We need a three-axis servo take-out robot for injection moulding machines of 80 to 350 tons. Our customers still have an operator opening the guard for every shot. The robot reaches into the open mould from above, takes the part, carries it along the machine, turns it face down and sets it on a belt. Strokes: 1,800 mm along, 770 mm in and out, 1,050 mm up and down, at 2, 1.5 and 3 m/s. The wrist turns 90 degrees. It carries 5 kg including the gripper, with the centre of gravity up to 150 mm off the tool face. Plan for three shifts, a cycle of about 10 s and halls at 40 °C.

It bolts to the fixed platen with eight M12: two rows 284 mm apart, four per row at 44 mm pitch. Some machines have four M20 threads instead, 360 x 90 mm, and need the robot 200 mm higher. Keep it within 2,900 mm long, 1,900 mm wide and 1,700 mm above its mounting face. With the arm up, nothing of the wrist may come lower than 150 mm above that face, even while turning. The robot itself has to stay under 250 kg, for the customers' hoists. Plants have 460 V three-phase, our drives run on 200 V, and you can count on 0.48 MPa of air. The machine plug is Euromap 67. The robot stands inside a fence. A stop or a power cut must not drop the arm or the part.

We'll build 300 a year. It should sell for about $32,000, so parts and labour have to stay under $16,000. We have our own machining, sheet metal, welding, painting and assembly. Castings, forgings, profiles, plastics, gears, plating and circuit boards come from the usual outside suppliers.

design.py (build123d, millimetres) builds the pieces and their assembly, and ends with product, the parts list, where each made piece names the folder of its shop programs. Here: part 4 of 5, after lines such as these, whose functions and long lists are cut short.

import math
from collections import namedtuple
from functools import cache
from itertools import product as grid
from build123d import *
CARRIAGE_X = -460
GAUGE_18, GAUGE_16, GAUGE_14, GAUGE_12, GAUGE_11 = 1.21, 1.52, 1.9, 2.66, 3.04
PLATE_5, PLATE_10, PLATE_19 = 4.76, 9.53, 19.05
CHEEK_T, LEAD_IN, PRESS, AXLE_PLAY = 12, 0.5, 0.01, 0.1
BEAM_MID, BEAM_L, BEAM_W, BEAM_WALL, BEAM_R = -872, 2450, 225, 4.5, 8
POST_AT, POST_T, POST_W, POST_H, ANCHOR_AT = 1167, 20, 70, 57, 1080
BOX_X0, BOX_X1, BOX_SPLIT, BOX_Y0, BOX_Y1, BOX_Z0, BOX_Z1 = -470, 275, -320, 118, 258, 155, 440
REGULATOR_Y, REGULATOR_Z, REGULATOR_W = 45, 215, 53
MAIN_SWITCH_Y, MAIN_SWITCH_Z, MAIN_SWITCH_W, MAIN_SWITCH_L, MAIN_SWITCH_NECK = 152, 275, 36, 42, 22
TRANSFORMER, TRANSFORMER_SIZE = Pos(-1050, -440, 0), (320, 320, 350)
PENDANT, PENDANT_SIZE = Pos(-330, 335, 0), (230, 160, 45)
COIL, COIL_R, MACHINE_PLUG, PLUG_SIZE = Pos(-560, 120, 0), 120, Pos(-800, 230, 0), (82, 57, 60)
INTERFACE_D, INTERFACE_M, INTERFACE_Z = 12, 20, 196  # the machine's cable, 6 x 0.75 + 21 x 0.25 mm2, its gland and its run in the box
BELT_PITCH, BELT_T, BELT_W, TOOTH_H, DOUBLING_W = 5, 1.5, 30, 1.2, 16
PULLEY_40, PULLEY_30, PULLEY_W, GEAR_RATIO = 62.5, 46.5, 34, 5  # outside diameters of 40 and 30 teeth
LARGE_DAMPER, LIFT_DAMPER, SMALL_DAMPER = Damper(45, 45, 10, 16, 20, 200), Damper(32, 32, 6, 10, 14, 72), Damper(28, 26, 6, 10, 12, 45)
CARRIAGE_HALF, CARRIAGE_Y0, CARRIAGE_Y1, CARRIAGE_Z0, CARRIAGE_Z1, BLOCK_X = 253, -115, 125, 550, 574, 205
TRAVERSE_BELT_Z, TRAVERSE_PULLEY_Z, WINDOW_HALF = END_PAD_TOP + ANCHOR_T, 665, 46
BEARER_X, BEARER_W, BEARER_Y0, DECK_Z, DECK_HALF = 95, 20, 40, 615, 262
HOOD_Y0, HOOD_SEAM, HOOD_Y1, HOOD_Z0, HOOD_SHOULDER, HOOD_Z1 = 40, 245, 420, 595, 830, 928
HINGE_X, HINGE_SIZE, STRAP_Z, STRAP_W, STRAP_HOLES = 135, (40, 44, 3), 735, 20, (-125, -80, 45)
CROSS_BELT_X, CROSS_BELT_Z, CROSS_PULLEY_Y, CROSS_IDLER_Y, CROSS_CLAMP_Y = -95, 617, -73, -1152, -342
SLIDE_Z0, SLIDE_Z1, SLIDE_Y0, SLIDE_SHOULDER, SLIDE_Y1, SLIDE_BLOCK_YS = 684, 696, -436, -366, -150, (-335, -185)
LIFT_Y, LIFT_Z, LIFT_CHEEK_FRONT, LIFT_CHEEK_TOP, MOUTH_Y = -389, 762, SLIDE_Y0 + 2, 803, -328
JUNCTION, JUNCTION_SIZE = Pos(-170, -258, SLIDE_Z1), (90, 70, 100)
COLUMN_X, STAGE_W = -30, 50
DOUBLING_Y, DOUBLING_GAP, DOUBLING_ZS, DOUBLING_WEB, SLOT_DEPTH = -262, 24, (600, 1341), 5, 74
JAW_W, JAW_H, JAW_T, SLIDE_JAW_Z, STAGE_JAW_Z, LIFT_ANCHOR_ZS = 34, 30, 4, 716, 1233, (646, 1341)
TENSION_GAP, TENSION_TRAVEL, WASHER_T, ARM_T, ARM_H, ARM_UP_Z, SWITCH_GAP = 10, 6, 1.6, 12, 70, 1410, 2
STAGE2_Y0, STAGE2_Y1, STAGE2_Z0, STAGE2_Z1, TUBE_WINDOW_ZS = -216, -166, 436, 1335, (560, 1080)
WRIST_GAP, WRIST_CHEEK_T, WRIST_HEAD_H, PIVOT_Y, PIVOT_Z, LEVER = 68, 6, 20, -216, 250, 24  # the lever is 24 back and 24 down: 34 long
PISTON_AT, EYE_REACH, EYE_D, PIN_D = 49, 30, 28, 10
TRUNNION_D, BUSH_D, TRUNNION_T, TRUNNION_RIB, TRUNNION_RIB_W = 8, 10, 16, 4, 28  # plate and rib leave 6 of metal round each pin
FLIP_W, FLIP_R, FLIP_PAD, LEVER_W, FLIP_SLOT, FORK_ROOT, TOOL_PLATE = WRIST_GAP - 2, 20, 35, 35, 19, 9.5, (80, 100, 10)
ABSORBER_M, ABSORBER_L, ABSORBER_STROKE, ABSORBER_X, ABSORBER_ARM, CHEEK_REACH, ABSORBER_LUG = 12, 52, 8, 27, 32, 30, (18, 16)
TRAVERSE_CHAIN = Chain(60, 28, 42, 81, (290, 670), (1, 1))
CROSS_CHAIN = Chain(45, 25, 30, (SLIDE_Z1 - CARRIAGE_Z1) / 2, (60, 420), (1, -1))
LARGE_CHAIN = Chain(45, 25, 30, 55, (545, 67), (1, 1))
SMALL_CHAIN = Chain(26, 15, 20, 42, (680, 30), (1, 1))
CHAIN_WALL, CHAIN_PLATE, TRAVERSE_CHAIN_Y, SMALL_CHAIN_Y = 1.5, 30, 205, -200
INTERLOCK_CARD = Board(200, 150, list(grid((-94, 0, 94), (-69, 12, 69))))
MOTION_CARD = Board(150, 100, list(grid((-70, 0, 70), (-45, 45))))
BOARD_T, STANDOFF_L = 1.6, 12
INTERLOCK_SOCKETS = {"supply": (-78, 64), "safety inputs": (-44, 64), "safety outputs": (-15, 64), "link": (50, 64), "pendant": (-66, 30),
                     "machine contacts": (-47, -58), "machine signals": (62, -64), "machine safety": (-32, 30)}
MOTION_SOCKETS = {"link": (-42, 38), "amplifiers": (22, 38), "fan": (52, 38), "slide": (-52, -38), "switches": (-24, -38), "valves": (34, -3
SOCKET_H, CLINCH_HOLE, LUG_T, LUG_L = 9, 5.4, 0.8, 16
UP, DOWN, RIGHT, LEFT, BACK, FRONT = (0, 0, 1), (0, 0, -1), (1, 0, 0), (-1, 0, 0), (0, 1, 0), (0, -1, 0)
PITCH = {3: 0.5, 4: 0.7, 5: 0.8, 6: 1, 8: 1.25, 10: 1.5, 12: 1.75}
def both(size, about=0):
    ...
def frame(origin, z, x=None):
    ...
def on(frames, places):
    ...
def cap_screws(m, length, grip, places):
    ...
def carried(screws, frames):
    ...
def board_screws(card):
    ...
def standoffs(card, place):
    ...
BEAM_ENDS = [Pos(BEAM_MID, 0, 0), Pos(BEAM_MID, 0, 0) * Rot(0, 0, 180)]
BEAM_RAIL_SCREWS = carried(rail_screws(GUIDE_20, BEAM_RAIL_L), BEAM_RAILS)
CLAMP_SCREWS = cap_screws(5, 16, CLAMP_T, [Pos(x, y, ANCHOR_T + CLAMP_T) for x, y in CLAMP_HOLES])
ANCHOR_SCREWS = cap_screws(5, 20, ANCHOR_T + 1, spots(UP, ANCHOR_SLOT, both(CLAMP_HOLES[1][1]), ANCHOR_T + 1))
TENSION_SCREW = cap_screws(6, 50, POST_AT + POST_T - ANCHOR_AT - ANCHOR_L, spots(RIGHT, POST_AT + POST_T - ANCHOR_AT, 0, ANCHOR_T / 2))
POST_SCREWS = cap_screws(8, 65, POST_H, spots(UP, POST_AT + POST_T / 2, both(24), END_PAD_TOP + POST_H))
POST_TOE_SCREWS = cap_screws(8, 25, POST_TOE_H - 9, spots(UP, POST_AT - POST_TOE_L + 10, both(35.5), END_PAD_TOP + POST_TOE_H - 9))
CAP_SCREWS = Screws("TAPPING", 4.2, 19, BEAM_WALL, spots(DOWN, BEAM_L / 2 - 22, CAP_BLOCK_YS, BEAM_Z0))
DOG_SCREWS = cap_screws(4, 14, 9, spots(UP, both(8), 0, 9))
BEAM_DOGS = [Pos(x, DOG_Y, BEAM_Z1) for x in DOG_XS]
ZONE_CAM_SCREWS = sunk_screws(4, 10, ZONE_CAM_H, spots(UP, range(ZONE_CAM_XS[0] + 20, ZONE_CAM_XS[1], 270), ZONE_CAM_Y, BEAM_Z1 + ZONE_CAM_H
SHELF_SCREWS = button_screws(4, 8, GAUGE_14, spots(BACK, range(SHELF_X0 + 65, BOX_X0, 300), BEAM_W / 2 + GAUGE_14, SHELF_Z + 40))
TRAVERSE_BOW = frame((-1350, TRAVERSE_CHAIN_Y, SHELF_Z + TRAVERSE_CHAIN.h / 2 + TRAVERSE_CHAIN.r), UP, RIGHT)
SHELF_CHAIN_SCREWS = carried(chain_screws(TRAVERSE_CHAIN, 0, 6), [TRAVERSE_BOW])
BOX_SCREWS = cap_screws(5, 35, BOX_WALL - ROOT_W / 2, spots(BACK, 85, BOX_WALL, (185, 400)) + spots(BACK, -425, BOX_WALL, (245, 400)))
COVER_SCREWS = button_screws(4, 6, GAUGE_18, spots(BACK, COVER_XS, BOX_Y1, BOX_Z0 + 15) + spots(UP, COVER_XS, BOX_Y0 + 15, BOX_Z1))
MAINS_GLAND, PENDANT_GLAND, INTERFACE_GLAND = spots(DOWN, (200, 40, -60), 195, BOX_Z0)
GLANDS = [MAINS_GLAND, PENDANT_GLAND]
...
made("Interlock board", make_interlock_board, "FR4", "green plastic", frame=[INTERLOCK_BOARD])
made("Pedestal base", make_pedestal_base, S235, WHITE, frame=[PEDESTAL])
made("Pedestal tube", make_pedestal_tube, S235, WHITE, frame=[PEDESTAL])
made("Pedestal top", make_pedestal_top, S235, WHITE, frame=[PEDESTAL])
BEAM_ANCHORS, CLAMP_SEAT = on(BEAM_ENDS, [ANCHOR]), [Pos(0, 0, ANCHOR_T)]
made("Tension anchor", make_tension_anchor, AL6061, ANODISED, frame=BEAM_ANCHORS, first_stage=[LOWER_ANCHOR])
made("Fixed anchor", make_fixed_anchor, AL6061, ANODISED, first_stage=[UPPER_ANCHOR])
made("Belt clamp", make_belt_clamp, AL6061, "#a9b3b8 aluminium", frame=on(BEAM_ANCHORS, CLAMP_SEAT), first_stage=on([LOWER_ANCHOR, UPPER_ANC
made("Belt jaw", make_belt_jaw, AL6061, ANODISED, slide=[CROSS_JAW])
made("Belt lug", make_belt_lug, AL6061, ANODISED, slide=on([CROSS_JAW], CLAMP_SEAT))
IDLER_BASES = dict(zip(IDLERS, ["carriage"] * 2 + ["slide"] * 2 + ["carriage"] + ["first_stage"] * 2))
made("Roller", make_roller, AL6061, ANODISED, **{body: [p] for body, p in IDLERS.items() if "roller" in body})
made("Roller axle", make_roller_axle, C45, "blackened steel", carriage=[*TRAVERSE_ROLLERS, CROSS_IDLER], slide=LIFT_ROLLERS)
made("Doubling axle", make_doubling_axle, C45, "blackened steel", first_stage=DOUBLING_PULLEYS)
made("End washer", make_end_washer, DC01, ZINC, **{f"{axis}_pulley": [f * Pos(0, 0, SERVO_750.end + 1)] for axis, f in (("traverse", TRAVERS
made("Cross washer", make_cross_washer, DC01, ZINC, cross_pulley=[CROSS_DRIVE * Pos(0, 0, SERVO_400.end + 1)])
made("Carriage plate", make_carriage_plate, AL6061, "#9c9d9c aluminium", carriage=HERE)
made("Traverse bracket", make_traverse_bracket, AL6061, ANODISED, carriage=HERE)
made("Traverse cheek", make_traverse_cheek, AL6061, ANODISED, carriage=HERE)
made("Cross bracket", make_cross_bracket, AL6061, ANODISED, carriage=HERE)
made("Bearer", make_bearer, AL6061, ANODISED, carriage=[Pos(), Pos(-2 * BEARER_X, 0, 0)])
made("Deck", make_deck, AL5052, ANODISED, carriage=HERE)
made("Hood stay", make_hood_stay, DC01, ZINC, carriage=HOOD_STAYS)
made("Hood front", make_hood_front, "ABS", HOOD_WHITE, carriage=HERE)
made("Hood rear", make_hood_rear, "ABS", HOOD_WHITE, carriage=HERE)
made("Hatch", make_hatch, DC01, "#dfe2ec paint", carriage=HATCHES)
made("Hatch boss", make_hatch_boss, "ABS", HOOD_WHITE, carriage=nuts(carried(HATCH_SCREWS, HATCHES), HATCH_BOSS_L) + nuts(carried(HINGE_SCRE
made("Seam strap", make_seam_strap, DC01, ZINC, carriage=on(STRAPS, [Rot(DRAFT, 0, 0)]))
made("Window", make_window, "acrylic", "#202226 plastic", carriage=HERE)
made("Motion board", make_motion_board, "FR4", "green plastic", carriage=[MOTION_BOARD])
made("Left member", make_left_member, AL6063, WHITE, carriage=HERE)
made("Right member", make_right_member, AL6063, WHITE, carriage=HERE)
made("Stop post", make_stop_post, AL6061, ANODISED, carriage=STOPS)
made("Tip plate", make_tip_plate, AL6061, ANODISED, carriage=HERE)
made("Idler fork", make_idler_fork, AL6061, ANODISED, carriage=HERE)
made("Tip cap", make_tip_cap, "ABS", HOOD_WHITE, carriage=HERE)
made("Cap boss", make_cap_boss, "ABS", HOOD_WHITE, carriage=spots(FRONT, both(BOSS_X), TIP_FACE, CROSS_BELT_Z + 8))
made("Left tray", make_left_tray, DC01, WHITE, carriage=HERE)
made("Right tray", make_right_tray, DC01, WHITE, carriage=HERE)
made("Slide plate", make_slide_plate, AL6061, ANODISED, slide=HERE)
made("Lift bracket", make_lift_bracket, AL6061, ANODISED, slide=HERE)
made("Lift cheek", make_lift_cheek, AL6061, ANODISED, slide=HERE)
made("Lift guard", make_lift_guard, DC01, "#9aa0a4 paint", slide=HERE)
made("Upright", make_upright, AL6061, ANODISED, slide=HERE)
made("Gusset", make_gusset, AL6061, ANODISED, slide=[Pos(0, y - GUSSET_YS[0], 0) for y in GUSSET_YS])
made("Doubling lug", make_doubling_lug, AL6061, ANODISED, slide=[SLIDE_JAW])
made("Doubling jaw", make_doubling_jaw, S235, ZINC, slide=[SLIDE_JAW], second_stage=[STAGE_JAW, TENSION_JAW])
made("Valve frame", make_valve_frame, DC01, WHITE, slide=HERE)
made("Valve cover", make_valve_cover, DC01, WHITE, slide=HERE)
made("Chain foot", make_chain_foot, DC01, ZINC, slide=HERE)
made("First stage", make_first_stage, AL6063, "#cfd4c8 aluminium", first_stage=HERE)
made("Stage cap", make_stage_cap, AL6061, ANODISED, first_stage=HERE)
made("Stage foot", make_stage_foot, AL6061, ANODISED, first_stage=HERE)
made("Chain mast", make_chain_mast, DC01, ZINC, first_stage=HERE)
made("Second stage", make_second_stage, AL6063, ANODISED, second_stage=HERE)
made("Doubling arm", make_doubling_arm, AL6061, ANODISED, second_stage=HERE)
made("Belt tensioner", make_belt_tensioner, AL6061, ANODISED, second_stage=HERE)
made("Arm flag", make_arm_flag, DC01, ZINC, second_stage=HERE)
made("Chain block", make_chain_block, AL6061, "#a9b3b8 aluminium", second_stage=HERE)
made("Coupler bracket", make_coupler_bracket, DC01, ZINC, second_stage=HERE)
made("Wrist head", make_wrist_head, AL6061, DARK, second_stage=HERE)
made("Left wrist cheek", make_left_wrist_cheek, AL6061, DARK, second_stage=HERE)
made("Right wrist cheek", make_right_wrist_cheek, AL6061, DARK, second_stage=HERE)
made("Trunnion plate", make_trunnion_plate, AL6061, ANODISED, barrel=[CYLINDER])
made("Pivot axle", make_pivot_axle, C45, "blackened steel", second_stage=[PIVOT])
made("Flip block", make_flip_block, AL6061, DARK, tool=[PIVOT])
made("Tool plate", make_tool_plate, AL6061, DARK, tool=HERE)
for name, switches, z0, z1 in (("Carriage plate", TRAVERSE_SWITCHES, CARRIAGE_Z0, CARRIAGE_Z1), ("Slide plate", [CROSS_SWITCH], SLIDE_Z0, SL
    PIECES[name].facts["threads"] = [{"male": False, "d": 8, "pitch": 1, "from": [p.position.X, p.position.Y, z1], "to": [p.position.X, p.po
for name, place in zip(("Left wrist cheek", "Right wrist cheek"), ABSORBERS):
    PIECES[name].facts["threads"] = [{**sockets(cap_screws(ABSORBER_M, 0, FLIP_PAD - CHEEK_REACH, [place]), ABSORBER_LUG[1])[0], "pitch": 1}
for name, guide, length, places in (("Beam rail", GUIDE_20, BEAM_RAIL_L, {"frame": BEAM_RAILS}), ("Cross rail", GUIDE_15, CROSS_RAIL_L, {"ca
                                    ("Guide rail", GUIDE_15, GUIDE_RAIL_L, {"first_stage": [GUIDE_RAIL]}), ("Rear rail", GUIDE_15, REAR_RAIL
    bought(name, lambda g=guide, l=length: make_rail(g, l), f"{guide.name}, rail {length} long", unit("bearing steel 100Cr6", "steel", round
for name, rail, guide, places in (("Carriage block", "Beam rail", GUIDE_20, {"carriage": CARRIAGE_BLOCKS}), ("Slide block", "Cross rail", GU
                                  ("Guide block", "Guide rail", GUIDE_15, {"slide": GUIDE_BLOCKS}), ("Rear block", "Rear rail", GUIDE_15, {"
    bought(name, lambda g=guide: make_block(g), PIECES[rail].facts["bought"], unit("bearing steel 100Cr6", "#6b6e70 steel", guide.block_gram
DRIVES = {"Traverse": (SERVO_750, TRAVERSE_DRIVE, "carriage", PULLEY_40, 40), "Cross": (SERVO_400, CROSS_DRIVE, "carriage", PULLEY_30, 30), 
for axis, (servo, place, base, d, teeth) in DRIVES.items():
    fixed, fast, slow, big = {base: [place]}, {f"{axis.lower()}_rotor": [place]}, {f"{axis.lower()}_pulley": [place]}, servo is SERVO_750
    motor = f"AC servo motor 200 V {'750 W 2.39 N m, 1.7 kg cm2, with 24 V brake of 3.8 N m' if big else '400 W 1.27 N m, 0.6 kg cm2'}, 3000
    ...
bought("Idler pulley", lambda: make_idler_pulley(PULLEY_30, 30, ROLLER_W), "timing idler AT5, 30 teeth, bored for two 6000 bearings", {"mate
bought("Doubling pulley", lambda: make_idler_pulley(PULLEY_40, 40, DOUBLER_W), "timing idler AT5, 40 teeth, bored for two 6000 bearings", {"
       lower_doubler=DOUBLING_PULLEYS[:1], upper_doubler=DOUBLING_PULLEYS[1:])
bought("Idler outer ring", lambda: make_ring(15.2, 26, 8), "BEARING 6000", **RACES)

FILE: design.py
PIECES["Idler inner ring"] = Piece(lambda: make_ring(10, 15.1, 8), {"bought": "BEARING 6000"}, [(IDLER_BASES[body], p) for body, p in PIECES["Idler outer ring"].copies])
PIVOT_RACES = on([PIVOT], [Pos(0, 0, -FLIP_W / 2), Pos(0, 0, FLIP_W / 2 - 8)])
bought("Pivot outer ring", lambda: make_ring(15.2, 26, 8), "BEARING 6000", tool=PIVOT_RACES)
bought("Pivot inner ring", lambda: make_ring(10, 15.1, 8), "BEARING 6000", second_stage=PIVOT_RACES)

URETHANE = {"material": "TPU", "finish": "#d9d9cf plastic"}
TRAVERSE_BELT, LIFT_BELT = "open toothed belt AT5 x 30, high-flex steel cords (traverse)", "open toothed belt AT5 x 30, high-flex steel cords (lift)"
bought("Traverse belt", lambda: make_toothed_belt(2 * ANCHOR_AT), TRAVERSE_BELT, URETHANE, frame=[Pos(BEAM_MID - ANCHOR_AT, 0, TRAVERSE_BELT_Z)])
bought("Traverse wrap", lambda: make_belt_wrap(TRAVERSE_PULLEY_Z - TRAVERSE_BELT_Z - ROLLER_RISE, PULLEY_40), TRAVERSE_BELT, URETHANE, carriage=[Pos(0, 0, TRAVERSE_BELT_Z + ROLLER_RISE)])
bought("Lift belt", lambda: make_toothed_belt(LIFT_ANCHOR_ZS[1] - LIFT_ANCHOR_ZS[0]), LIFT_BELT, URETHANE, first_stage=[frame((COLUMN_X, LIFT_BELT_Y, LIFT_ANCHOR_ZS[0]), FRONT, UP)])
bought("Lift wrap", lambda: make_belt_wrap(LIFT_BELT_Y - ROLLER_RISE - LIFT_Y, PULLEY_30), LIFT_BELT, URETHANE, slide=[frame((COLUMN_X, LIFT_BELT_Y - ROLLER_RISE, LIFT_Z), FRONT, UP)])
bought("Cross belt", lambda: make_belt_loop(CROSS_PULLEY_Y - CROSS_IDLER_Y, PULLEY_30, BELT_W), "open toothed belt AT5 x 30, steel cords (crosswise)", URETHANE, carriage=[CROSS_IDLER])  # its ends meet in the slide's jaw
bought("Doubling belt", lambda: make_belt_loop(DOUBLING_ZS[1] - DOUBLING_ZS[0], PULLEY_40, DOUBLING_W), "open toothed belt AT5 x 16, steel cords", URETHANE,
       first_stage=[frame((COLUMN_X, DOUBLING_Y, DOUBLING_ZS[0]), BACK, UP)])  # its ends lie in the second stage's two jaws

for name, chain, places in (("Traverse chain", TRAVERSE_CHAIN, {"frame": [TRAVERSE_BOW]}), ("Cross chain", CROSS_CHAIN, {"carriage": CROSS_BOWS}),
                            ("Large chain", LARGE_CHAIN, {"slide": [LARGE_BOW]}), ("Small chain", SMALL_CHAIN, {"slide": [SMALL_BOW]})):
    bought(name, lambda c=chain: make_chain(c), f"cable chain {chain.w} x {chain.h}, R{chain.r:g}, with end brackets and cable clamps", {"material": "PA6", "finish": BLACK, "flexible": True}, **places)

# buffers, switches, electrics and air
bought("Buffer", make_buffer, "urethane buffer 16 x 12 with M5 stud", unit("TPU", "#c9b98a rubber", 5, stud(5, 0.8, 0, -8)), first_stage=FOOT_BUFFER.places)
for name, damper, grams, places in (("Large damper", LARGE_DAMPER, 65, {"carriage": CARRIAGE_DAMPERS.places}), ("Small damper", SMALL_DAMPER, 16, {"carriage": on(STOPS, STOP_DAMPER.places)}),
                                    ("Lift damper", LIFT_DAMPER, 26, {"slide": UPRIGHT_DAMPERS.places})):
    bought(name, lambda d=damper: make_damper(d), f"urethane buffer {damper.d} x {damper.h} with M{damper.m} stud, {damper.joules} J in {damper.stroke} mm",
           unit("TPU", "black rubber", grams, stud(damper.m, PITCH[damper.m], 0, -damper.stud)), **places)
ABSORBER = f"hydraulic shock absorber M12x1, stroke {ABSORBER_STROKE}, 9 J, with return spring and positive stop"
bought("Absorber", make_absorber, ABSORBER, unit(C45, "blackened steel", 35, stud(ABSORBER_M, 1, 0, -ABSORBER_L)), second_stage=ABSORBERS)
bought("Absorber plunger", lambda: make_ring(0, 3.96, 3 * ABSORBER_STROKE), ABSORBER, unit(C45, "chrome", 3),
       lower_plunger=lowered(ABSORBERS[:1], 2 * ABSORBER_STROKE), upper_plunger=lowered(ABSORBERS[1:], 3 * ABSORBER_STROKE))
FINE_NUT = ("lock nut M12x1, 14 across", unit(C45, ZINC, 1.8, [{"male": False, "d": 12, "pitch": 1, "from": [0, 0, 0], "to": [0, 0, 4]}]))
bought("Absorber nut", lambda: make_nut(12, 14, 4), *FINE_NUT, second_stage=lowered(ABSORBERS, FLIP_PAD - CHEEK_REACH))
bought("Signal socket", make_socket, "M12 panel socket, 4 pins, 24 V", unit("brass C360", "chrome", 18, stud(12, 1, 0, -11)), frame=[FENCE_SOCKET], second_stage=[TOOL_SOCKET])
bought("Socket nut", lambda: make_nut(12, 14, 4), *FINE_NUT, frame=lowered([FENCE_SOCKET], GAUGE_14 + 4), second_stage=lowered([TOOL_SOCKET], GAUGE_12 + 4))
bought("Proximity switch", make_switch, "inductive proximity switch M8, 24 V PNP 200 mA, sensing distance 4", unit("brass C360", "chrome", 20, stud(8, 1, 0, 62)), carriage=TRAVERSE_SWITCHES, slide=[CROSS_SWITCH], first_stage=[ARM_UP_SWITCH])
switch_nuts = lambda switches, zs: [Pos(p.position.X, p.position.Y, z) for p in switches for z in zs]
bought("Switch nut", lambda: make_nut(8, 13, 4), "ISO4035 M8x1", carriage=switch_nuts(TRAVERSE_SWITCHES, [CARRIAGE_Z1]), slide=switch_nuts([CROSS_SWITCH], [SLIDE_Z1]),
       first_stage=[ARM_UP_SWITCH * Pos(0, 0, ARM_UP_SWITCH.position.X - MAST_X - back) for back in (PLATE_5 + 4, 0)])
bought("Gland", make_gland, "GLAND M16", frame=GLANDS)
bought("Large gland", make_large_gland, f"cable gland M{INTERFACE_M}x1.5 for 7 to 13", unit("PA6", BLACK, 11, stud(INTERFACE_M, 1.5, 0, -9)), frame=[INTERFACE_GLAND])
bought("Grommet", make_grommet, "NBR grommet for a 14 hole and an 8 tube", unit("rubber", "black rubber", 1.5), frame=GROMMET)
EDGING = {"material": "rubber", "finish": "black rubber"}
bought("Edge strip", make_edge_strip, "self-adhesive EPDM edge strip", EDGING, frame=[LOOM_NOTCH])
bought("Deck edging", lambda: make_edging(DECK_HOLE, PLATE_5), "EPDM edge strip for 5 sheet", EDGING, carriage=[Pos(DECK_HOLE_X, LOOM_Y, DECK_Z)])
bought("Tube edging", lambda: make_edging(TUBE_SLOT, GAUGE_14), "EPDM edge strip for 2 sheet", EDGING, slide=[TUBE_WAY])
STUD_SEATS = on(CHASSIS_STUDS, [Pos(0, 0, GAUGE_14)]) + on(COVER_STUDS, [Pos(0, 0, GAUGE_18)])
bought("Earth stud", lambda: make_ring(0, 4, 10), "STUD M4x10", frame=CHASSIS_STUDS + COVER_STUDS)
bought("Earth lug", make_lug, "ring terminal M4 for 1.5 mm2", unit("copper", ZINC, 1), frame=STUD_SEATS + nuts(BEAM_EARTH, 0), carriage=nuts(DECK_EARTH, 0))
bought("Earth nut", lambda: make_nut(4, 7, 3.2), "ISO4032 M4", frame=lowered(STUD_SEATS, -LUG_T))
screwed("Earth screw", "lock", frame=BEAM_EARTH, carriage=DECK_EARTH)
bought("Gland nut", lambda: make_nut(16, 22, 5), "gland lock nut M16x1.5", unit("PA6", "grey plastic", 2, [{"male": False, "d": 16, "pitch": 1.5, "from": [0, 0, 0], "to": [0, 0, 5]}]), frame=lowered(GLANDS, GAUGE_14 + 5))
bought("Large gland nut", lambda: make_nut(INTERFACE_M, 27, 6), f"gland lock nut M{INTERFACE_M}x1.5", unit("PA6", "grey plastic", 3, [{"male": False, "d": INTERFACE_M, "pitch": 1.5, "from": [0, 0, 0], "to": [0, 0, 6]}]),
       frame=lowered([INTERFACE_GLAND], GAUGE_14 + 6))
ISOLATOR = "lockable rotary main switch, 3 poles, 200 V 20 A, for a 22.5 hole"
bought("Main switch", make_main_switch, ISOLATOR, unit("PA6-GF30", "#44484e plastic", 90, stud(MAIN_SWITCH_NECK, 1.5, GAUGE_14, GAUGE_14 + 7)), frame=[MAIN_SWITCH])
bought("Main handle", make_main_handle, ISOLATOR, unit("PA6", BLACK, 20, [{"male": False, "d": MAIN_SWITCH_NECK, "pitch": 1.5, "from": [0, 0, 0], "to": [0, 0, 8]}]), frame=lowered([MAIN_SWITCH], -GAUGE_14))
bought("Safety controller", lambda: make_device(SAFETY, 3), "configurable safety controller 24 V, PL e: 20 inputs, 4 test pulses, 8 outputs of 2 A", unit("PC V0", "#d8b520 plastic", 300), frame=[SAFETY_AT])
bought("Breaker", lambda: make_device(BREAKER, 2), "circuit breaker, 3 poles, 200 V 10 A", unit("bakelite", "#d8d8d2 plastic", 550), frame=[BREAKER_AT])
bought("Mains filter", lambda: make_device(FILTER), "mains filter, 3 phases, 250 V 10 A", unit(DC01, ZINC, 600), frame=[FILTER_AT])
bought("Contactor", lambda: make_device(CONTACTOR, 2), "contactor, 3 poles, 200 V 12 A, with mirror contact, coil 24 V with suppressor", unit("PA6-GF30", "#44484e plastic", 380), frame=[CONTACTOR_1, CONTACTOR_2])
bought("Power supply", lambda: make_device(SUPPLY, 8), "power supply 200 V to 24 V 4.5 A", unit(AL5052, "aluminium", 450), frame=[SUPPLY_AT])
bought("Small amplifier", lambda: make_device(AMPLIFIER_400, 5), "servo amplifier 200 V 400 W, 8.5 A peak, with forced-stop input, dynamic brake, 40 W braking resistor and encoder battery", unit("PC-ABS V0", "#2c2f36 plastic", 900), carriage=[AMPLIFIER_Y])
bought("Large amplifier", lambda: make_device(AMPLIFIER_750, 5), "servo amplifier 200 V 750 W, 17 A peak, with forced-stop input, dynamic brake, its own 24 V brake supply and encoder battery", unit("PC-ABS V0", "#2c2f36 plastic", 1500),
       carriage=[AMPLIFIER_X, AMPLIFIER_Z])
bought("Braking resistor", lambda: make_device(RESISTOR, 9), "braking resistor 50 ohm 120 W with thermal cut-out", unit(AL6063, "aluminium", 250), carriage=[RESISTOR_Z, RESISTOR_X])
bought("Fan", make_fan, "fan 24 V 2 W, 92 x 25, with M4 inserts", unit("PBT-GF30", BLACK, 100, sockets(FAN_SCREWS, 12)), carriage=[FAN])
bought("Hood hinge", make_hood_hinge, f"polyamide hinge {HINGE_SIZE[0]} x {HINGE_SIZE[1]}", unit("PA6", BLACK, 7), carriage=HINGES)
bought("Standoff", lambda: make_ring(3, 4.2, STANDOFF_L), f"STANDOFF M3x{STANDOFF_L}", frame=standoffs(INTERLOCK_CARD, INTERLOCK_BOARD), carriage=standoffs(MOTION_CARD, MOTION_BOARD))
AIR_UNIT = "filter-regulator with gauge and lockable shut-off and dump valve, 0.48 MPa"
bought("Regulator", make_regulator, AIR_UNIT, unit("aluminium A380", "#cfd0cc paint", 520, sockets(carried(REGULATOR_SCREWS, [REGULATOR.inverse()]), 11)), frame=[REGULATOR])
bought("Regulator bowl", make_regulator_bowl, AIR_UNIT, unit("PC", "#2a7f96 plastic", 70), frame=[REGULATOR])
bought("Line filter", make_line_filter, "in-line air filter with low-pressure switch 24 V", unit(AL6061, "#b9b6a8 aluminium", 180, sockets(LINE_FILTER_SCREWS, 12)), carriage=[LINE_FILTER])
bought("Valve manifold", lambda: make_device(MANIFOLD, 3), "manifold of four double solenoid valves, 24 V 1 W a coil: one 5/3 with closed centre, three 5/2 that keep their position", unit(AL6061, "#3a3d42 plastic", 420), slide=[MANIFOLD_AT])
bought("Vacuum generator", lambda: make_device(EJECTOR, 1), "vacuum generator with part sensor, 24 V", unit("PBT-GF30", "#26282c plastic", 160), slide=[EJECTOR_AT])
bought("Junction box", make_junction_box, "junction box with terminals", unit("aluminium A380", "#c5c0ae paint", 420, sockets(JUNCTION_SCREWS, 10)), slide=[JUNCTION])
bought("Coupler", make_coupler, "bulkhead push-in fitting for 6 mm tube", unit("brass C360", BLACK, 16, stud(10, 1, 0, -14)), second_stage=COUPLERS)
bought("Coupler nut", lambda: make_nut(10, 16, 5), "ISO4035 M10x1", second_stage=lowered(COUPLERS, GAUGE_12 + 5))
FLIP_CYLINDER = "compact air cylinder ISO 21287, bore 50, stroke 50, with two speed valves and two reed switches"

bought("Cylinder barrel", make_cylinder_barrel, FLIP_CYLINDER, unit(AL6063, "#8d9094 aluminium", 600, sockets(CYLINDER_SCREWS, 16)), barrel=[CYLINDER])
bought("Cylinder rod", make_cylinder_rod, FLIP_CYLINDER, unit(C45, "chrome", 190, sockets(cap_screws(10, 0, 0, [Pos(0, 0, ROD_TIP)]), 20)), piston=[CYLINDER])
bought("Rod end", make_rod_end, "rod-end bearing SA10, M10", unit(C45, ZINC, 55, stud(10, 1.5, -14, -EYE_REACH - 18)), piston=[CYLINDER * Pos(0, 0, ROD_TIP + EYE_REACH)])
bought("Rod end nut", lambda: make_nut(10, 16, 5), "ISO4035 M10", piston=[CYLINDER * Pos(0, 0, ROD_TIP)])
bought("Trunnion pin", lambda: make_ring(0, TRUNNION_D, 20), f"ISO2338 {TRUNNION_D}x20", barrel=lowered(on([CYLINDER], TRUNNION_PINS), 20 - WRIST_CHEEK_T))
bought("Trunnion bush", lambda: make_ring(TRUNNION_D + 0.06, BUSH_D + 3 * PRESS, WRIST_CHEEK_T), f"polymer plain bush {TRUNNION_D} x {BUSH_D} x {WRIST_CHEEK_T}, bore E10 when pressed in", unit("PA6", "grey plastic", 0.2),
       second_stage=[frame(TRUNNION, way) * Pos(0, 0, WRIST_GAP / 2) for way in (LEFT, RIGHT)])
bought("Lever pin", lambda: make_ring(0, PIN_D, LEVER_W), f"ISO2338 {PIN_D}x{LEVER_W}", tool=[PIVOT * Pos(LEVER, -LEVER, -LEVER_W / 2)])
bought("Member dowel", lambda: make_ring(0, 6, 20), "ISO2338 6x20", carriage=on(MEMBER_DOWELS, [Pos(0, 0, 1)]))
bought("Gusset dowel", lambda: make_ring(0, 6, 20), "ISO2338 6x20", slide=lowered(GUSSET_DOWELS, 10))
bought("Transformer", make_transformer, "step-down transformer, 3 phases, 460 to 200 V, 3 kVA, with primary fuses", unit(DC01, "#e2e1dd paint", 36000), frame=[TRANSFORMER])
TEACH_PENDANT = "teach pendant with touch screen, two-channel stop button, three-position enabling switch, mode key and reset button, 24 V"
bought("Pendant", make_pendant, TEACH_PENDANT, unit("PC-ABS", "#d5d2cb plastic", 1100), frame=[PENDANT])
bought("Pendant screen", make_pendant_screen, TEACH_PENDANT, unit("PC", "#6f757b plastic", 120), frame=[PENDANT])
bought("Stop button", make_stop_button, TEACH_PENDANT, unit("PC", "#c0281e plastic", 30), frame=[PENDANT])

bought("Machine plug", make_machine_plug, "50-pin plug to the moulding machine (Euromap 67)", unit("aluminium A380", "#8d9094 paint", 300), frame=[MACHINE_PLUG])

# fasteners; those on moving links and in shafts are set with medium thread locker, and short ones stand on lock washers
CLINCHED = {"Shelf": ("frame", SHELF_CHAIN_SCREWS), "Box chassis": ("frame", COVER_SCREWS, SWITCHGEAR_SCREWS, REGULATOR_PLATE_SCREWS),
            "Valve frame": ("slide", VALVE_FOOT_SCREWS, VALVE_COVER_SCREWS, VALVE_SCREWS, VALVE_CHAIN_SCREWS)}
CLINCH_NUTS = [(sheet, body, p * Rot(180, 0, 0)) for sheet, (body, *sets) in CLINCHED.items() for screws in sets for p in nuts(screws, GAUGE_14)]
bought("Clinch nut", make_clinch_nut, "CLINCH M4", **{body: [p for _, b, p in CLINCH_NUTS if b == body] for body in ("frame", "slide")})
screwed("Beam rail screw", frame=BEAM_RAIL_SCREWS)
screwed("Dog screw", frame=carried(DOG_SCREWS, BEAM_DOGS), carriage=carried(DOG_SCREWS, CROSS_DOGS))
screwed("Anchor screw", frame=carried(ANCHOR_SCREWS, BEAM_ANCHORS), first_stage=carried(ANCHOR_SCREWS, [LOWER_ANCHOR]))
PIECES["Anchor washer"] = Piece(lambda: make_ring(5.3, 10, 1), {"bought": "ISO7089 M5"}, [(body, p * Pos(0, 0, -1)) for body, p in PIECES["Anchor screw"].copies])
screwed("Clamp screw", frame=carried(CLAMP_SCREWS, BEAM_ANCHORS), first_stage=carried(CLAMP_SCREWS, [LOWER_ANCHOR]))
screwed("Tension screw", frame=carried(TENSION_SCREW, BEAM_ANCHORS))
screwed("Post screw", frame=carried(POST_SCREWS, BEAM_ENDS))
screwed("Post toe screw", frame=carried(POST_TOE_SCREWS, BEAM_ENDS))
screwed("Zone cam screw", frame=ZONE_CAM_SCREWS)
screwed("Cap screw", frame=carried(CAP_SCREWS, BEAM_ENDS))
screwed("Shelf screw", "lock", frame=SHELF_SCREWS)
screwed("Box screw", frame=BOX_SCREWS)
screwed("Cover screw", "lock", frame=COVER_SCREWS, slide=VALVE_COVER_SCREWS)
screwed("Device screw", "lock", frame=SWITCHGEAR_SCREWS, carriage=AMPLIFIER_SCREWS)
screwed("Board screw", frame=carried(board_screws(INTERLOCK_CARD), [INTERLOCK_BOARD]), carriage=carried(board_screws(MOTION_CARD), [MOTION_BOARD]))
screwed("Regulator screw", frame=REGULATOR_SCREWS)
screwed("Regulator plate screw", frame=REGULATOR_PLATE_SCREWS)
screwed("Chain screw", frame=SHELF_CHAIN_SCREWS, carriage=DECK_CHAIN_SCREWS, slide=joined(VALVE_CHAIN_SCREWS, FOOT_CHAIN_SCREWS), first_stage=MAST_CHAIN_SCREWS)
screwed("Carriage block screw", carriage=CARRIAGE_BLOCK_SCREWS)
screwed("Roller screw", carriage=carried(ROLLER_SCREWS, TRAVERSE_ROLLERS), slide=carried(ROLLER_SCREWS, LIFT_ROLLERS))
screwed("Bracket screw", carriage=TRAVERSE_CHEEK_SCREWS)
screwed("Cross bracket screw", carriage=CROSS_BRACKET_SCREWS)
screwed("Member screw", carriage=MEMBER_SCREWS)
screwed("Bearer screw", carriage=BEARER_SCREWS)
screwed("Deck screw", carriage=DECK_SCREWS)
screwed("Stay screw", carriage=carried(STAY_SCREWS, HOOD_STAYS))
screwed("Hood screw", "spring", carriage=carried(HOOD_SCREWS, HOOD_STAYS))
screwed("Hatch screw", carriage=carried(HATCH_SCREWS, HATCHES))
screwed("Hinge screw", carriage=carried(HINGE_SCREWS, HINGES))
screwed("Strap screw", "spring", carriage=carried(STRAP_SCREWS, STRAPS))
screwed("Fan screw", carriage=carried(FAN_SCREWS, [FAN]))
screwed("Cross rail screw", carriage=CROSS_RAIL_SCREWS)
screwed("Stop screw", carriage=carried(STOP_SCREWS, STOPS))
screwed("Tip screw", carriage=TIP_SCREWS)
screwed("Idler screw", carriage=carried(IDLER_SCREWS, [CROSS_IDLER]))
screwed("Fork screw", carriage=FORK_SCREWS)
screwed("Boss screw", carriage=BOSS_SCREWS)
screwed("Tray screw", "lock", carriage=TRAY_SCREWS)
screwed("Filter screw", "lock", carriage=carried(LINE_FILTER_SCREWS, [LINE_FILTER]))
screwed("Tray chain screw", carriage=TRAY_CHAIN_SCREWS)
bought("Tray chain nut", lambda: make_nut(4, 7, 5), "ISO10511 M4", carriage=on(nuts(TRAY_CHAIN_SCREWS, 0), [Rot(180, 0, 0)]))
screwed("Slide block screw", slide=SLIDE_BLOCK_SCREWS)
screwed("Cross clamp screw", slide=carried(CROSS_CLAMP_SCREWS, [CROSS_JAW]))
screwed("Lift cheek screw", slide=LIFT_CHEEK_SCREWS)
screwed("Guide block screw", slide=GUIDE_BLOCK_SCREWS)
screwed("Upright screw", slide=UPRIGHT_SCREWS)
screwed("Gusset screw", slide=GUSSET_SCREWS)
screwed("Slide jaw screw", slide=carried(SLIDE_JAW_SCREWS, [SLIDE_JAW]))
screwed("Lug screw", slide=LUG_SCREW)
screwed("Guard screw", "lock", slide=GUARD_SCREWS)
screwed("Valve foot screw", slide=VALVE_FOOT_SCREWS)
screwed("Valve screw", slide=VALVE_SCREWS)
screwed("Slide chain screw", slide=SLIDE_CHAIN_SCREWS)
screwed("Chain foot screw", slide=CHAIN_FOOT_SCREWS)
screwed("Junction screw", slide=carried(JUNCTION_SCREWS, [JUNCTION]))
screwed("Stage rail screw", first_stage=joined(GUIDE_RAIL_SCREWS, REAR_RAIL_SCREWS))
screwed("Doubling rear screw", first_stage=DOUBLING_REAR_SCREWS)
screwed("Doubling front screw", first_stage=DOUBLING_FRONT_SCREWS)
screwed("Upper clamp screw", first_stage=carried(UPPER_CLAMP_SCREWS, [UPPER_ANCHOR]))
screwed("Lower cap screw", first_stage=LOWER_CAP_SCREWS)
screwed("Upper cap screw", first_stage=UPPER_CAP_SCREWS)
screwed("Lift tension screw", first_stage=LIFT_TENSION_SCREW)
screwed("Rear block screw", "lock", second_stage=REAR_BLOCK_SCREWS)
screwed("Stage jaw screw", second_stage=carried(STAGE_JAW_SCREWS, [STAGE_JAW, TENSION_JAW]))
screwed("Doubling tension screw", second_stage=DOUBLING_TENSION_SCREW)
screwed("Doubling arm screw", second_stage=DOUBLING_ARM_SCREWS)
screwed("Tensioner screw", second_stage=TENSIONER_SCREWS)
bought("Tensioner washer", lambda: make_ring(6.4, 12, WASHER_T), "ISO7089 M6", second_stage=lowered(TENSIONER_SCREWS.places, WASHER_T))
screwed("Chain block screw", second_stage=CHAIN_BLOCK_SCREWS)
screwed("Stage chain screw", second_stage=STAGE_CHAIN_SCREWS)
screwed("Coupler screw", "lock", second_stage=COUPLER_SCREWS)
screwed("Wrist head screw", second_stage=WRIST_HEAD_SCREWS)
screwed("Wrist screw", second_stage=joined(WRIST_CHEEK_SCREWS, carried(PIVOT_SCREWS, [PIVOT])))
screwed("Cylinder screw", barrel=carried(CYLINDER_SCREWS, [CYLINDER]))
bought("Lock nut", lambda: make_nut(5, 8, 2.5), "ISO4035 M5", second_stage=nuts(DOUBLING_TENSION_SCREW, 0))
screwed("Lever screw", tool=carried(LEVER_SCREW, [PIVOT]))
screwed("Tool screw", tool=TOOL_SCREWS)


# ---------------------------------------------------------------- order of assembly
def copies(name, *which):
    """The copies of a piece: all, those on a body, or those with these numbers."""
    return [f"{name}-{n}" for n, (body, _) in enumerate(PIECES[name].copies, 1) if not which or n in which or body in which]


def by_seam(name):
    """The numbers of the copies before the hood's seam, and of those behind it."""
    return [[n for n, (_, p) in enumerate(PIECES[name].copies, 1) if (p.position.Y < HOOD_SEAM) == front] for front in (True, False)]


def axis_of(copy):
    name, n = copy.rsplit("-", 1)
    return [round(v, 4) + 0 for v in Axis(PIECES[name].copies[int(n) - 1][1]).direction]


def put(what, way=None, travel=120):
    names = what if isinstance(what, list) else [what] if what[0] == "@" else copies(what)
    return [{"put": names, **({"from": list(way), "travel": travel} if way else {})}]


def fit(name, *which, way=1, travel=70):
    """Screws, nuts and the like go in along their own axes, a screw after its washer."""
    ways = {}
    for copy in copies(name, *which):
        ways.setdefault(tuple(way * v for v in axis_of(copy)), []).append(copy)
    washers = fit(WASHERS[name], *which, way=way, travel=travel) if name in WASHERS else []
    return washers + [step for along, names in ways.items() for step in put(names, along, travel)]


def group(name, *steps):
    return [{"group": name, "steps": [s for some in steps for s in some]}]


def wound(name, *which):
    return [{"put": [copy], "in_place": "threaded"} for copy in copies(name, *which)]


def clinched(sheet):
    return fit("Clinch nut", *(n for n, (owner, _, _) in enumerate(CLINCH_NUTS, 1) if owner == sheet), travel=6)


def earthed(*studs):
    return fit("Earth stud", *studs, way=-1, travel=15) + fit("Earth lug", *studs, travel=15) + fit("Earth nut", *studs, travel=15)


def idler(name, wheel, pin, rings, k):
    a = Vector(axis_of(pin))
    near, far = ([f"{rings} outer ring-{n}", f"{rings} inner ring-{n}"] for n in (2 * k - 1, 2 * k))
    return group(name, put([wheel]), put(near, -a, 30), put([pin], a, 70), put(far, a, 30))


def drive(axis, bracket, washer):
    a, radial = Vector(axis_of(f"{axis} motor-1")), Plane(DRIVES[axis][1]).x_dir
    motor = group(f"{axis.lower()} motor", put([f"{axis} {p}-1" for p in ("motor", "rotor", "encoder")]), put(f"{axis} motor key", radial, 20))
    return (put(bracket) + put([f"{axis} {p}-1" for p in ("reducer", "sun shaft", "carrier")], -a, 70) + fit(f"{axis} reducer screw")
            + motor + put(f"@{axis.lower()} motor", -a, 50) + fit(f"{axis} motor screw") + fit(f"{axis} hub screw")
            + put(f"{axis} key", radial, 20) + put(f"{axis} pulley", a, 50) + fit(washer, f"{axis.lower()}_pulley") + fit(f"{axis} pulley screw"))


def wrist_side(k, side):
    return group(f"cheek {k}", put(f"{side} wrist cheek"), fit("Trunnion bush", k, travel=15), put([f"Absorber-{k}", f"Absorber plunger-{k}"], axis_of(f"Absorber-{k}"), 60), fit("Absorber nut", k, travel=20))


def beam_cap(k):
    return group(f"cap {k}", put([f"Beam cap-{k}"]), put(copies("Cap block", 2 * k - 1, 2 * k), (2 * k - 3, 0, 0))) + put(f"@cap {k}", (3 - 2 * k, 0, 0))


(FRONT_BOSSES, REAR_BOSSES), (FRONT_STRAP_SCREWS, REAR_STRAP_SCREWS) = by_seam("Hatch boss"), by_seam("Strap screw")
ORDER = [step for steps in (
    # the welded beam
    put("Beam tube"), put("Rail pad", UP), put("End pad", UP), put("Nose pad", DOWN), put("Root back", BACK), put("Root floor", FRONT, 250), put("Root wall", FRONT, 250), put("Root front", FRONT),
    put("Root foot", DOWN), put("Box spacer", BACK),
    put("Beam rail", UP), fit("Beam rail screw"), put(copies("Carriage block", 3, 4), RIGHT, 700), put(copies("Carriage block", 1, 2), LEFT, 1500), fit("Dog", "frame"), fit("Dog screw", "frame"),
    put("Zone cam", UP), fit("Zone cam screw"), fit("Tension anchor", "frame"), fit("Anchor washer", "frame"), fit("Anchor screw", "frame"),
    put("End post", UP), fit("Post screw"), fit("Post toe screw"), beam_cap(1), beam_cap(2), fit("Cap screw"),
    group("shelf", put("Shelf"), clinched("Shelf")), put("@shelf", BACK), fit("Shelf screw"), fit("Earth lug", 6), fit("Earth screw", "frame"),
    # the fixed box and the air supply
    group("box", put("Box chassis"), clinched("Box chassis"), earthed(1, 2, 3), put("Edge strip", UP, 20), fit("Standoff", "frame", way=-1), fit("Gland"), fit("Large gland"), fit("Gland nut", way=-1, travel=20),
          fit("Large gland nut", way=-1, travel=20), fit("Grommet", travel=20), fit("Signal socket", "frame"), fit("Socket nut", "frame", way=-1, travel=20), fit("Main switch", way=-1, travel=20), fit("Main handle"),
          group("air unit", put("Regulator plate"), put(["Regulator-1", "Regulator bowl-1"], RIGHT), fit("Regulator screw")), put("@air unit", RIGHT), fit("Regulator plate screw")),
    put("@box", BACK, 200), fit("Box screw"), *(fit(name, travel=150) for name in ("Breaker", "Mains filter", "Contactor", "Power supply", "Safety controller", "Interlock board")),
    fit("Device screw", "frame"), fit("Board screw", "frame"),
    # the carriage with both its drives and the side members
    group("carriage", put("Carriage plate"), put("Member dowel", UP), fit("Large damper"), put("Left member", UP), put("Right member", UP), fit("Member screw"), put("Bearer", UP), fit("Bearer screw")),
    put("@carriage", UP, 200), fit("Carriage block screw"), fit("Proximity switch", "carriage"), fit("Switch nut", "carriage"),
    group("traverse drive", drive("Traverse", "Traverse bracket", "End washer"), *(idler(f"roller {k}", f"Roller-{k}", f"Roller axle-{k}", "Idler", k) + put(f"@roller {k}", FRONT) for k in (1, 2)),
          put("Traverse cheek", FRONT), fit("Roller screw", "carriage")), put("@traverse drive", UP, 200), fit("Bracket screw"),
    wound("Traverse wrap"), wound("Traverse belt"), fit("Belt clamp", "frame"), fit("Clamp screw", "frame"), fit("Tension screw"),  # the open belt is threaded through its drive, then clamped
    group("cross drive", drive("Cross", "Cross bracket", "Cross washer")), put("@cross drive", UP), fit("Cross bracket screw"),
    put("Cross rail", UP), fit("Cross rail screw"), put(copies("Slide block", 2, 4), FRONT, 1100), put(copies("Slide block", 1, 3), FRONT, 900), fit("Dog", "carriage"), fit("Dog screw", "carriage"),
    put("Tip plate", FRONT), fit("Tip screw"),
    group("fork", put("Idler fork"), idler("idler", "Idler pulley-1", "Roller axle-3", "Idler", 5), put("@idler", BACK), fit("Idler screw")), put("@fork", UP), fit("Fork screw"), wound("Cross belt"),
    # the slide
    group("slide", put("Slide plate"), group("valve frame", put("Valve frame"), clinched("Valve frame"), wound("Tube edging")), put("@valve frame", UP), fit("Valve foot screw"), put("Junction box", UP), fit("Junction screw"),
          put("Valve manifold", BACK, 160), put("Vacuum generator", BACK, 160), fit("Valve screw", travel=20)),
    put("@slide", UP), fit("Slide block screw"), put("Belt lug", FRONT, 170), put("Belt jaw", RIGHT), fit("Cross clamp screw"), put("Chain foot", UP), fit("Chain foot screw"),
    fit("Proximity switch", "slide"), fit("Switch nut", "slide"),
    *(group(f"stop {k}", put(copies("Stop post", k)), fit("Small damper", k)) + put(f"@stop {k}", UP) for k in range(1, 5)), fit("Stop screw"),
    # the telescope, built on the bench
    group("telescope", put("First stage"), put("Guide rail", RIGHT), put("Rear rail", BACK), fit("Stage rail screw"),
          put(["Guide block-2"], UP, 650), put(["Guide block-1"], DOWN), put(["Rear block-1"], UP, 250), put(["Rear block-2"], UP),
          *(idler(f"doubler {k}", f"Doubling pulley-{k}", f"Doubling axle-{k}", "Idler", 5 + k) + put(f"@doubler {k}", way) for k, way in ((1, DOWN), (2, UP))),
          fit("Doubling rear screw"), fit("Doubling front screw"), wound("Doubling belt"), put("Second stage", BACK), fit("Rear block screw"),
          put("Doubling arm", LEFT), fit("Doubling arm screw"), put(["Doubling jaw-2"], FRONT, 80), fit("Stage jaw screw", 1, 2, 3, 4),
          put("Belt tensioner", LEFT), fit("Tensioner washer"), fit("Tensioner screw"), put(["Doubling jaw-3"], FRONT, 80), fit("Stage jaw screw", 5, 6, 7, 8),
          put("Lock nut", LEFT, 30), fit("Doubling tension screw", travel=55), fit("Tension anchor", "first_stage"), fit("Anchor washer", "first_stage"), fit("Anchor screw", "first_stage"),
          group("upright", put("Upright"), fit("Gusset dowel"), put("Gusset", RIGHT), fit("Upright screw"), fit("Lift damper", 1), put("Doubling lug", LEFT), fit("Lug screw")),
          put("@upright", RIGHT), fit("Guide block screw"), put(["Doubling jaw-1"], BACK, 100), fit("Slide jaw screw"),
          put("Stage cap", UP), put("Chain mast", UP), fit("Upper cap screw"), put(copies("Switch nut", 5), BACK), fit("Proximity switch", "first_stage"), fit("Switch nut", 6)),
    [{"put": ["@telescope"], "path": [[0, 0, 2], [0, 14, 0], [0, 0, 340]]}], fit("Gusset screw"), fit("Lift damper", 2),
    group("foot", put("Stage foot"), fit("Buffer")), put("@foot", DOWN, 160), fit("Lower cap screw"),
    group("lift drive", drive("Lift", "Lift bracket", "End washer"), *(idler(f"roller {k}", f"Roller-{k}", f"Roller axle-{k + 1}", "Idler", k) + put(f"@roller {k}", LEFT) for k in (3, 4)),
          put("Lift cheek", LEFT), fit("Roller screw", "slide")), put("@lift drive", FRONT), fit("Lift cheek screw"),
    put("Fixed anchor", FRONT), wound("Lift wrap"), wound("Lift belt"), fit("Belt clamp", 4), fit("Upper clamp screw"), fit("Belt clamp", 3), fit("Clamp screw", "first_stage"), fit("Lift tension screw"),
    put("Lift guard", FRONT), fit("Guard screw"),
    # the wrist
    put("Wrist head", DOWN), fit("Wrist head screw"),
    group("flip", idler("hub", "Flip block-1", "Pivot axle-1", "Pivot", 1), put("@hub"), put("Tool plate", FRONT), fit("Tool screw"),
          group("cylinder", put(["Cylinder barrel-1", "Cylinder rod-1"]), group("trunnion", put("Trunnion plate"), fit("Trunnion pin")), put("@trunnion", DOWN), fit("Cylinder screw"), fit("Rod end nut"), fit("Rod end")),
          put("@cylinder", BACK), fit("Lever pin"), fit("Lever screw", travel=15)),
    wrist_side(1, "Left"), put("@cheek 1", LEFT), fit("Wrist screw", 1, 2), put("@flip", RIGHT), wrist_side(2, "Right"), put("@cheek 2", RIGHT), fit("Wrist screw", *range(3, 7)),
    group("couplers", put("Coupler bracket"), fit("Coupler"), fit("Coupler nut", way=-1), fit("Signal socket", "second_stage"), fit("Socket nut", "second_stage", way=-1)), put("@couplers", RIGHT), fit("Coupler screw"),
    # trays, electrics, chains and covers
    [{"put": ["Left tray-1"], "path": [[0, 0, -2], [-200, 0, 0]]}], group("right tray", put("Right tray"), put("Line filter", UP), fit("Filter screw")), [{"put": ["@right tray"], "path": [[0, 0, -2], [200, 0, 0]]}], fit("Tray screw"),
    group("deck", put("Deck"), fit("Standoff", "carriage", way=-1), wound("Deck edging"), fit("Earth lug", "carriage"), fit("Earth screw", "carriage")), put("@deck", BACK, 400), fit("Deck screw"),
    *(put(name, UP) for name in ("Small amplifier", "Large amplifier", "Braking resistor", "Motion board", "Hood stay")), fit("Device screw", "carriage"), fit("Board screw", "carriage"), fit("Stay screw"),
    wound("Traverse chain"), wound("Cross chain"), put("Arm flag", RIGHT, 60), put("Chain block", RIGHT, 60), fit("Chain block screw", travel=45), wound("Large chain"), wound("Small chain"),
    fit("Chain screw", travel=12), fit("Tray chain screw", travel=12), fit("Tray chain nut"), fit("Slide chain screw", travel=12), fit("Stage chain screw", travel=48),
    [{"put": ["Valve cover-1"], "path": [[3, 0, 0], [0, 0, 40], [130, 0, 0]]}],
    *(group(name.lower(), put(name), earthed(stud)) + [{"put": [f"@{name.lower()}"], "path": [[0, 0, 2], [0, 200, 0]]}] for name, stud in (("Box cover", 4), ("Interlock cover", 5))), fit("Cover screw", travel=12),
    group("tip cap", put("Tip cap"), put("Cap boss", BACK)), put("@tip cap", FRONT), fit("Boss screw"),
    group("hood front", put("Hood front"), fit("Fan", way=-1), fit("Fan screw"), fit("Hatch boss", *FRONT_BOSSES, way=-1), fit("Seam strap", way=-1), fit("Strap screw", *FRONT_STRAP_SCREWS)),
    put("@hood front", UP, 350),
    group("hood rear", put("Hood rear"), put("Window", FRONT), fit("Hatch boss", *REAR_BOSSES, way=-1), fit("Hatch"), fit("Hatch screw")), put("@hood rear", BACK, 200),
    fit("Hood screw", travel=12), fit("Strap screw", *REAR_STRAP_SCREWS, travel=12), put("Hood hinge", UP), fit("Hinge screw"),
    # what lies beside it
    put("Pedestal base", UP), put("Pedestal tube", UP), put("Pedestal top", UP), put("Transformer", FRONT, 400), put(["Pendant-1", "Pendant screen-1", "Stop button-1"], BACK, 200), put("Machine plug", BACK),
) for step in steps]

# ---------------------------------------------------------------- cables and air lines inside boxes and chains
# 200 V, three phases, 5.9 A: transformer > mains cable (4 x 1.5 mm2) > main switch > breaker 10 A > filter > contactors 1 and 2 in series > power cable > the three amplifiers.
# 24 V, 4.5 A: power supply (behind the filter) > interlock board, fuse 3 A > safety controller, pendant, and by the link cable the motion board; each board makes its own 5 V, 0.1 A.
# Air, 0.48 MPa: shut-off and dump valve > regulator > line filter > valve manifold > flip cylinder (two tubes), part grip, sprue grip and vacuum generator (one tube each).
# Traverse and lift motors (5.1 A, 17 A peak) and their 24 V brakes: a large amplifier each with its brake output, a cable 4 x 1.5 + 2 x 0.5 mm2 and a 120 W braking resistor (the traverse returns 40 W).
# Crosswise motor (2.7 A, 8.5 A peak): the small amplifier with its own resistor, cable 4 x 0.75 mm2. Each encoder has its own cable to its amplifier.
# Amplifiers: RS-485 bus from the motion board. Valves, fan: its outputs. Zone, outside, home, arm-up, pressure, vacuum, reed and both grip switches (tool socket): its inputs.
# Stop circuit: the safety controller reads the pendant's button, the machine's stop, the machine's guard and the fence (socket under the box), each on two pulsed channels.
# Any of them cuts its output RUN at once: the amplifiers' forced-stop inputs brake all axes (0.2 s, 160 mm on the traverse), and the flip valve loses its supply and shuts.
# 0.5 s later both contactors drop and the brakes set; so they do if the mains fail, with the dynamic brakes. The grip valves keep their position.
# RUN returns only on the reset button, with both contactors' mirror contacts and those of K1 and K2 closed. With the key at "teach", the enabling switch stands for guard and fence, at 250 mm/s.
# Moulding machine (Euromap 67), by force-guided relays on the interlock board: K1 and K2 pass on the pendant's button alone. "Mould area free" is K3 or K4, whose coils hang directly on the
# arm-up and the outside switch. "Enable mould closure" is K5, which needs one of those switches and the program too; all three are read back and compared with the encoders each cycle.
# K6 and K7 enable the ejector forward and back, K8 reports the robot's mode; mould open and closed, ejector forward and back, automatic and reject are read.
# Earth: mains cable > its own stud in the chassis > both covers and the beam; by a lead of its own through the chain to the deck, by the motor cables to slide and motors.
CORD, EARTH, SIGNAL, AIR, TOOL_AIR = "black rubber", "#8fb030 rubber", "#3a3c40 rubber", "#1b1c20 plastic", "#b9b77a plastic"


def line(d, finish, *legs):
    """Each leg is a body and its corners; the corners are rounded to a little over three diameters."""
    corners = [(body, Vector(p) + Vector(0 if body == "frame" else CARRIAGE_X, 0, 0)) for body, *points in legs for p in points]
    ways = [b[1] - a[1] for a, b in zip(corners, corners[1:])]
    through = [(*corners[0], ways[0])]
    for (body, p), before, after in zip(corners[1:], ways, ways[1:]):
        reach = min(3.2 * d * math.tan(math.radians(before.get_angle(after)) / 2), 0.48 * before.length, 0.48 * after.length)
        through += [(body, p - before.normalized() * reach, before), (body, p + after.normalized() * reach, after)] if reach > 1 else [(body, p, before + after)]
    through.append((*corners[-1], ways[-1]))
    return {"d": d, "finish": finish, "through": [[body, [round(v, 1) for v in p], [round(v, 3) for v in way.normalized()]] for body, p, way in through]}


def lane(chain, bow, across, out=0):
    """Corners along a chain from its fixed to its moving end, so far from its middle and toward its outside."""
    r = chain.r + out
    side = r * math.tan(math.pi / 8)
    flat = [(chain.runs[0] + CHAIN_PLATE, -r), (-side, -r), (-r, -side), (-r, side), (-side, r), (chain.runs[1] + CHAIN_PLATE, r)]
    return [tuple((bow * Pos(u, across, v)).position) for u, v in flat]


def plug(board, place, lift=0):
    return tuple((board * Pos(*place, BOARD_T + SOCKET_H + lift)).position)


def interlock(name, lift=0):
    return plug(INTERLOCK_BOARD, INTERLOCK_SOCKETS[name], lift)


def motion(name, lift=0):
    return plug(MOTION_BOARD, MOTION_SOCKETS[name], lift)


def terminal(device, size, end, across=0, lift=0):
    """The terminal step at one end of a unit of switchgear."""
    return tuple((device * Pos(across, end * (size[1] / 2 - 7), 0.7 * size[2] + lift)).position)


def link(d, first, second, lift):
    """A short lead between two terminals, each given as (device, size, end, across)."""
    return [terminal(*first), terminal(*first, lift), terminal(*second, lift), terminal(*second)]

def motor_socket(axis, encoder, lift=0):
    servo, place = DRIVES[axis][:2]
    end = -servo.gear_l - servo.length
    return tuple((place * Pos(0, servo.square / 2 + (10 if encoder else 12) + lift, end + (12 if encoder else servo.cap + 14))).position)


def at(p, **new):
    return tuple(new.get(name, v) for name, v in zip("xyz", p))


def lug(n):
    """From the barrel of that earth lug to a point a little way off."""
    body, place = PIECES["Earth lug"].copies[n - 1]
    local = place if body == "frame" else CARRIAGE.inverse() * place
    return [tuple((local * Pos(LUG_L + out, 0, lift)).position) for out, lift in ((0, 2), (14, 2), (26, 20))]


def gland(place, z):
    return at(place.position, z=z)


def to_carriage(across, start, *beyond):
    """From the fixed box along the shelf, through the traverse chain and up through the deck."""
    way, y = lane(TRAVERSE_CHAIN, TRAVERSE_BOW, across), LOOM_Y + across
    return ("frame", *start, (BOX_X0 + 40, y, LOOM_Z), (BOX_X0 - 200, y, LOOM_Z), *way[:-1]), ("carriage", (DECK_HOLE_X, y, way[-1][2]), *beyond)


def to_slide(bow, across, start, *beyond):
    way = lane(CROSS_CHAIN, bow, across)
    return ("carriage", *start, at(way[0], y=way[0][1] + 60), *way[:-1]), ("slide", *beyond)


def down_to_tray(x, z):
    """Out of the hood's mouth and down beside a side member."""
    return [(x, 10, z), (x, -60, CARRIAGE_Z1 + 8), (x, -330, CARRIAGE_Z1 + 8)]


def to_wrist(across, out, start, *beyond):
    """From the valves through the large chain, into the second stage and out again above the wrist."""
    way = lane(LARGE_CHAIN, LARGE_BOW, across, out)
    y, x, (lower, upper) = way[0][1], COLUMN_X - 1.5 * out, TUBE_WINDOW_ZS
    turn = (way[0][0], start[-1][1], start[-1][2])
    return (("slide", *start, turn, at(way[0], z=way[0][2] - 30)), ("first_stage", *way[1:-1]),
            ("second_stage", way[-1], at(way[-1], z=upper + 70 + 3 * out), (x, y, upper - 25 + 3 * out), (x, y, lower + 20 - 3 * out), *beyond))


def valve_port(x, y, z):
    return [(x, y, MANIFOLD_AT.position.Z - MANIFOLD[0] / 2), (x, y, z)]


def coil(turns, d):
    return [tuple((COIL * Rot(0, 0, 90 - 45 * k) * Pos(COIL_R + 12 * (k % 3), 0, d * (0.6 + k / 7))).position) for k in range(8 * turns + 1)][::-1]


def on_transformer(x, y, z):
    return tuple((TRANSFORMER * Pos(x, y, z)).position)


def switch_terminal(end, lift=0):
    return tuple((MAIN_SWITCH * Pos(0, end * (MAIN_SWITCH_W / 2 + lift), -MAIN_SWITCH_L / 2)).position)


def cylinder_port(x, y, z):
    return tuple((CYLINDER * Pos(x, y, z)).position)


BREAKER_ON, FILTER_ON, SUPPLY_ON, SAFETY_ON = (BREAKER_AT, BREAKER), (FILTER_AT, FILTER), (SUPPLY_AT, SUPPLY), (SAFETY_AT, SAFETY)
FIRST_ON, SECOND_ON = (CONTACTOR_1, CONTACTOR), (CONTACTOR_2, CONTACTOR)
AMP_X, AMP_Y, AMP_Z = (AMPLIFIER_X, AMPLIFIER_750), (AMPLIFIER_Y, AMPLIFIER_400), (AMPLIFIER_Z, AMPLIFIER_750)
LEFT_BOW, RIGHT_BOW = CROSS_BOWS
SLIDE_LANE_Z, JUNCTION_Y0, JUNCTION_Y1 = SLIDE_Z1 + CROSS_CHAIN.h / 2, *both(JUNCTION_SIZE[1] / 2, JUNCTION.position.Y)
FILTER_X, FILTER_Y, FILTER_Z = LINE_FILTER.position + Vector(0, 0, 40)
SMALL_LANE = lane(SMALL_CHAIN, SMALL_BOW, 0)
SHEATH_END = at(gland(INTERFACE_GLAND, INTERFACE_Z), x=-185, y=212)
CASE_X, CASE_Y = TRANSFORMER_SIZE[0] / 2, TRANSFORMER_SIZE[1] / 2
CABLES = [
    # on the floor
    *(line(12, CORD, ("frame", *(on_transformer(-CASE_X - out, y - CASE_Y, z) for out, y, z in ((22, 70, high), (60, 70, high), (83, 92, high - 22), (lie, lands, 7), (lie, 2 * CASE_Y + 120, 7)))))
      for high, lands, lie in ((215, 300, 25), (170, 245, 11))),  # the plant's supply and its earth
    line(9.5, CORD, ("frame", on_transformer(50 - CASE_X, CASE_Y + 22, 120), on_transformer(50 - CASE_X, CASE_Y + 80, 120), on_transformer(70 - CASE_X, CASE_Y + 150, 5), (-760, -50, 5), (-300, -50, 5), (-230, 130, 5), (60, 130, 5),
                     gland(MAINS_GLAND, 5), gland(MAINS_GLAND, BOX_Z0 + 35), switch_terminal(-1, 32), switch_terminal(-1))),
    line(8, CORD, ("frame", tuple((PENDANT * Pos(PENDANT_SIZE[0] / 2 + 25, 0, PENDANT_SIZE[2] / 2)).position), (-120, 335, 22), (-40, 330, 5), (40, 290, 5), gland(PENDANT_GLAND, 5), gland(PENDANT_GLAND, 205),
                   at(interlock("pendant", 55), z=205), interlock("pendant", 55), interlock("pendant"))),
    line(INTERFACE_D, CORD, ("frame", SHEATH_END, gland(INTERFACE_GLAND, INTERFACE_Z), gland(INTERFACE_GLAND, 8), (-380, 225, 48),
                             *coil(3, INTERFACE_D), (-650, 240, 7), (-700, 230, PLUG_SIZE[2] / 2), tuple((MACHINE_PLUG * Pos(PLUG_SIZE[0] / 2 + 22, 0, PLUG_SIZE[2] / 2)).position))),
    line(10, AIR, ("frame", *(tuple((REGULATOR * Pos(*p)).position) for p in ((0, -REGULATOR_W / 2 - 42, 0), (0, -135, 0), (20, -135, 6 - REGULATOR_Z), (60, 160, 6 - REGULATOR_Z))))),
    # in the fixed box
    line(7, CORD, ("frame", switch_terminal(1), switch_terminal(1, 50), at(switch_terminal(1, 50), y=225), terminal(*BREAKER_ON, 1, -20, 56), terminal(*BREAKER_ON, 1, -20))),
    line(7, CORD, ("frame", *link(7, (*BREAKER_ON, -1, 20), (*FILTER_ON, -1, -14), 50))),
    line(7, CORD, ("frame", *link(7, (*FILTER_ON, 1, -12), (*FIRST_ON, 1, -8), 50))),
    line(7, CORD, ("frame", *link(7, (*FIRST_ON, -1, -8), (*SECOND_ON, -1, -8), 48))),
    line(5, CORD, ("frame", terminal(*FILTER_ON, 1, 14), terminal(*FILTER_ON, 1, 14, 36), at(terminal(*FILTER_ON, 1, 14, 36), x=60, z=385), at(terminal(*SUPPLY_ON, 1, -25, 40), x=-20, z=385), terminal(*SUPPLY_ON, 1, -25, 40), terminal(*SUPPLY_ON, 1, -25))),
    line(5, SIGNAL, ("frame", terminal(*SUPPLY_ON, 1, 25), terminal(*SUPPLY_ON, 1, 25, 32), at(terminal(*SUPPLY_ON, 1, 25, 32), z=392), at(interlock("supply", 40), z=392), interlock("supply", 40), interlock("supply"))),
    *(line(d, SIGNAL, ("frame", interlock(name), interlock(name, lift), at(terminal(*SAFETY_ON, 1, across), y=interlock(name, lift)[1]), terminal(*SAFETY_ON, 1, across)))
      for d, name, across, lift in ((7, "safety inputs", 12, 88), (4, "safety outputs", -10, 102))),
    *(line(4, SIGNAL, ("frame", *link(4, (*SAFETY_ON, -1, across), (*device, -1, 14), lift))) for device, across, lift in ((FIRST_ON, -4, 60), (SECOND_ON, -14, 40))),  # coils and mirror contacts
    line(4, SIGNAL, ("frame", terminal(*SAFETY_ON, -1, 12), terminal(*SAFETY_ON, -1, 12, 42), at(terminal(*SAFETY_ON, -1, 12, 42), z=215), at(FENCE_SOCKET.position, z=190), at(FENCE_SOCKET.position, z=BOX_Z0 + 11))),
    *(line(d, SIGNAL, ("frame", interlock(name), interlock(name, 70), at(interlock(name, 70), z=INTERFACE_Z), SHEATH_END))
      for d, name in ((7, "machine contacts"), (5, "machine signals"), (5, "machine safety"))),  # the machine cable's cores
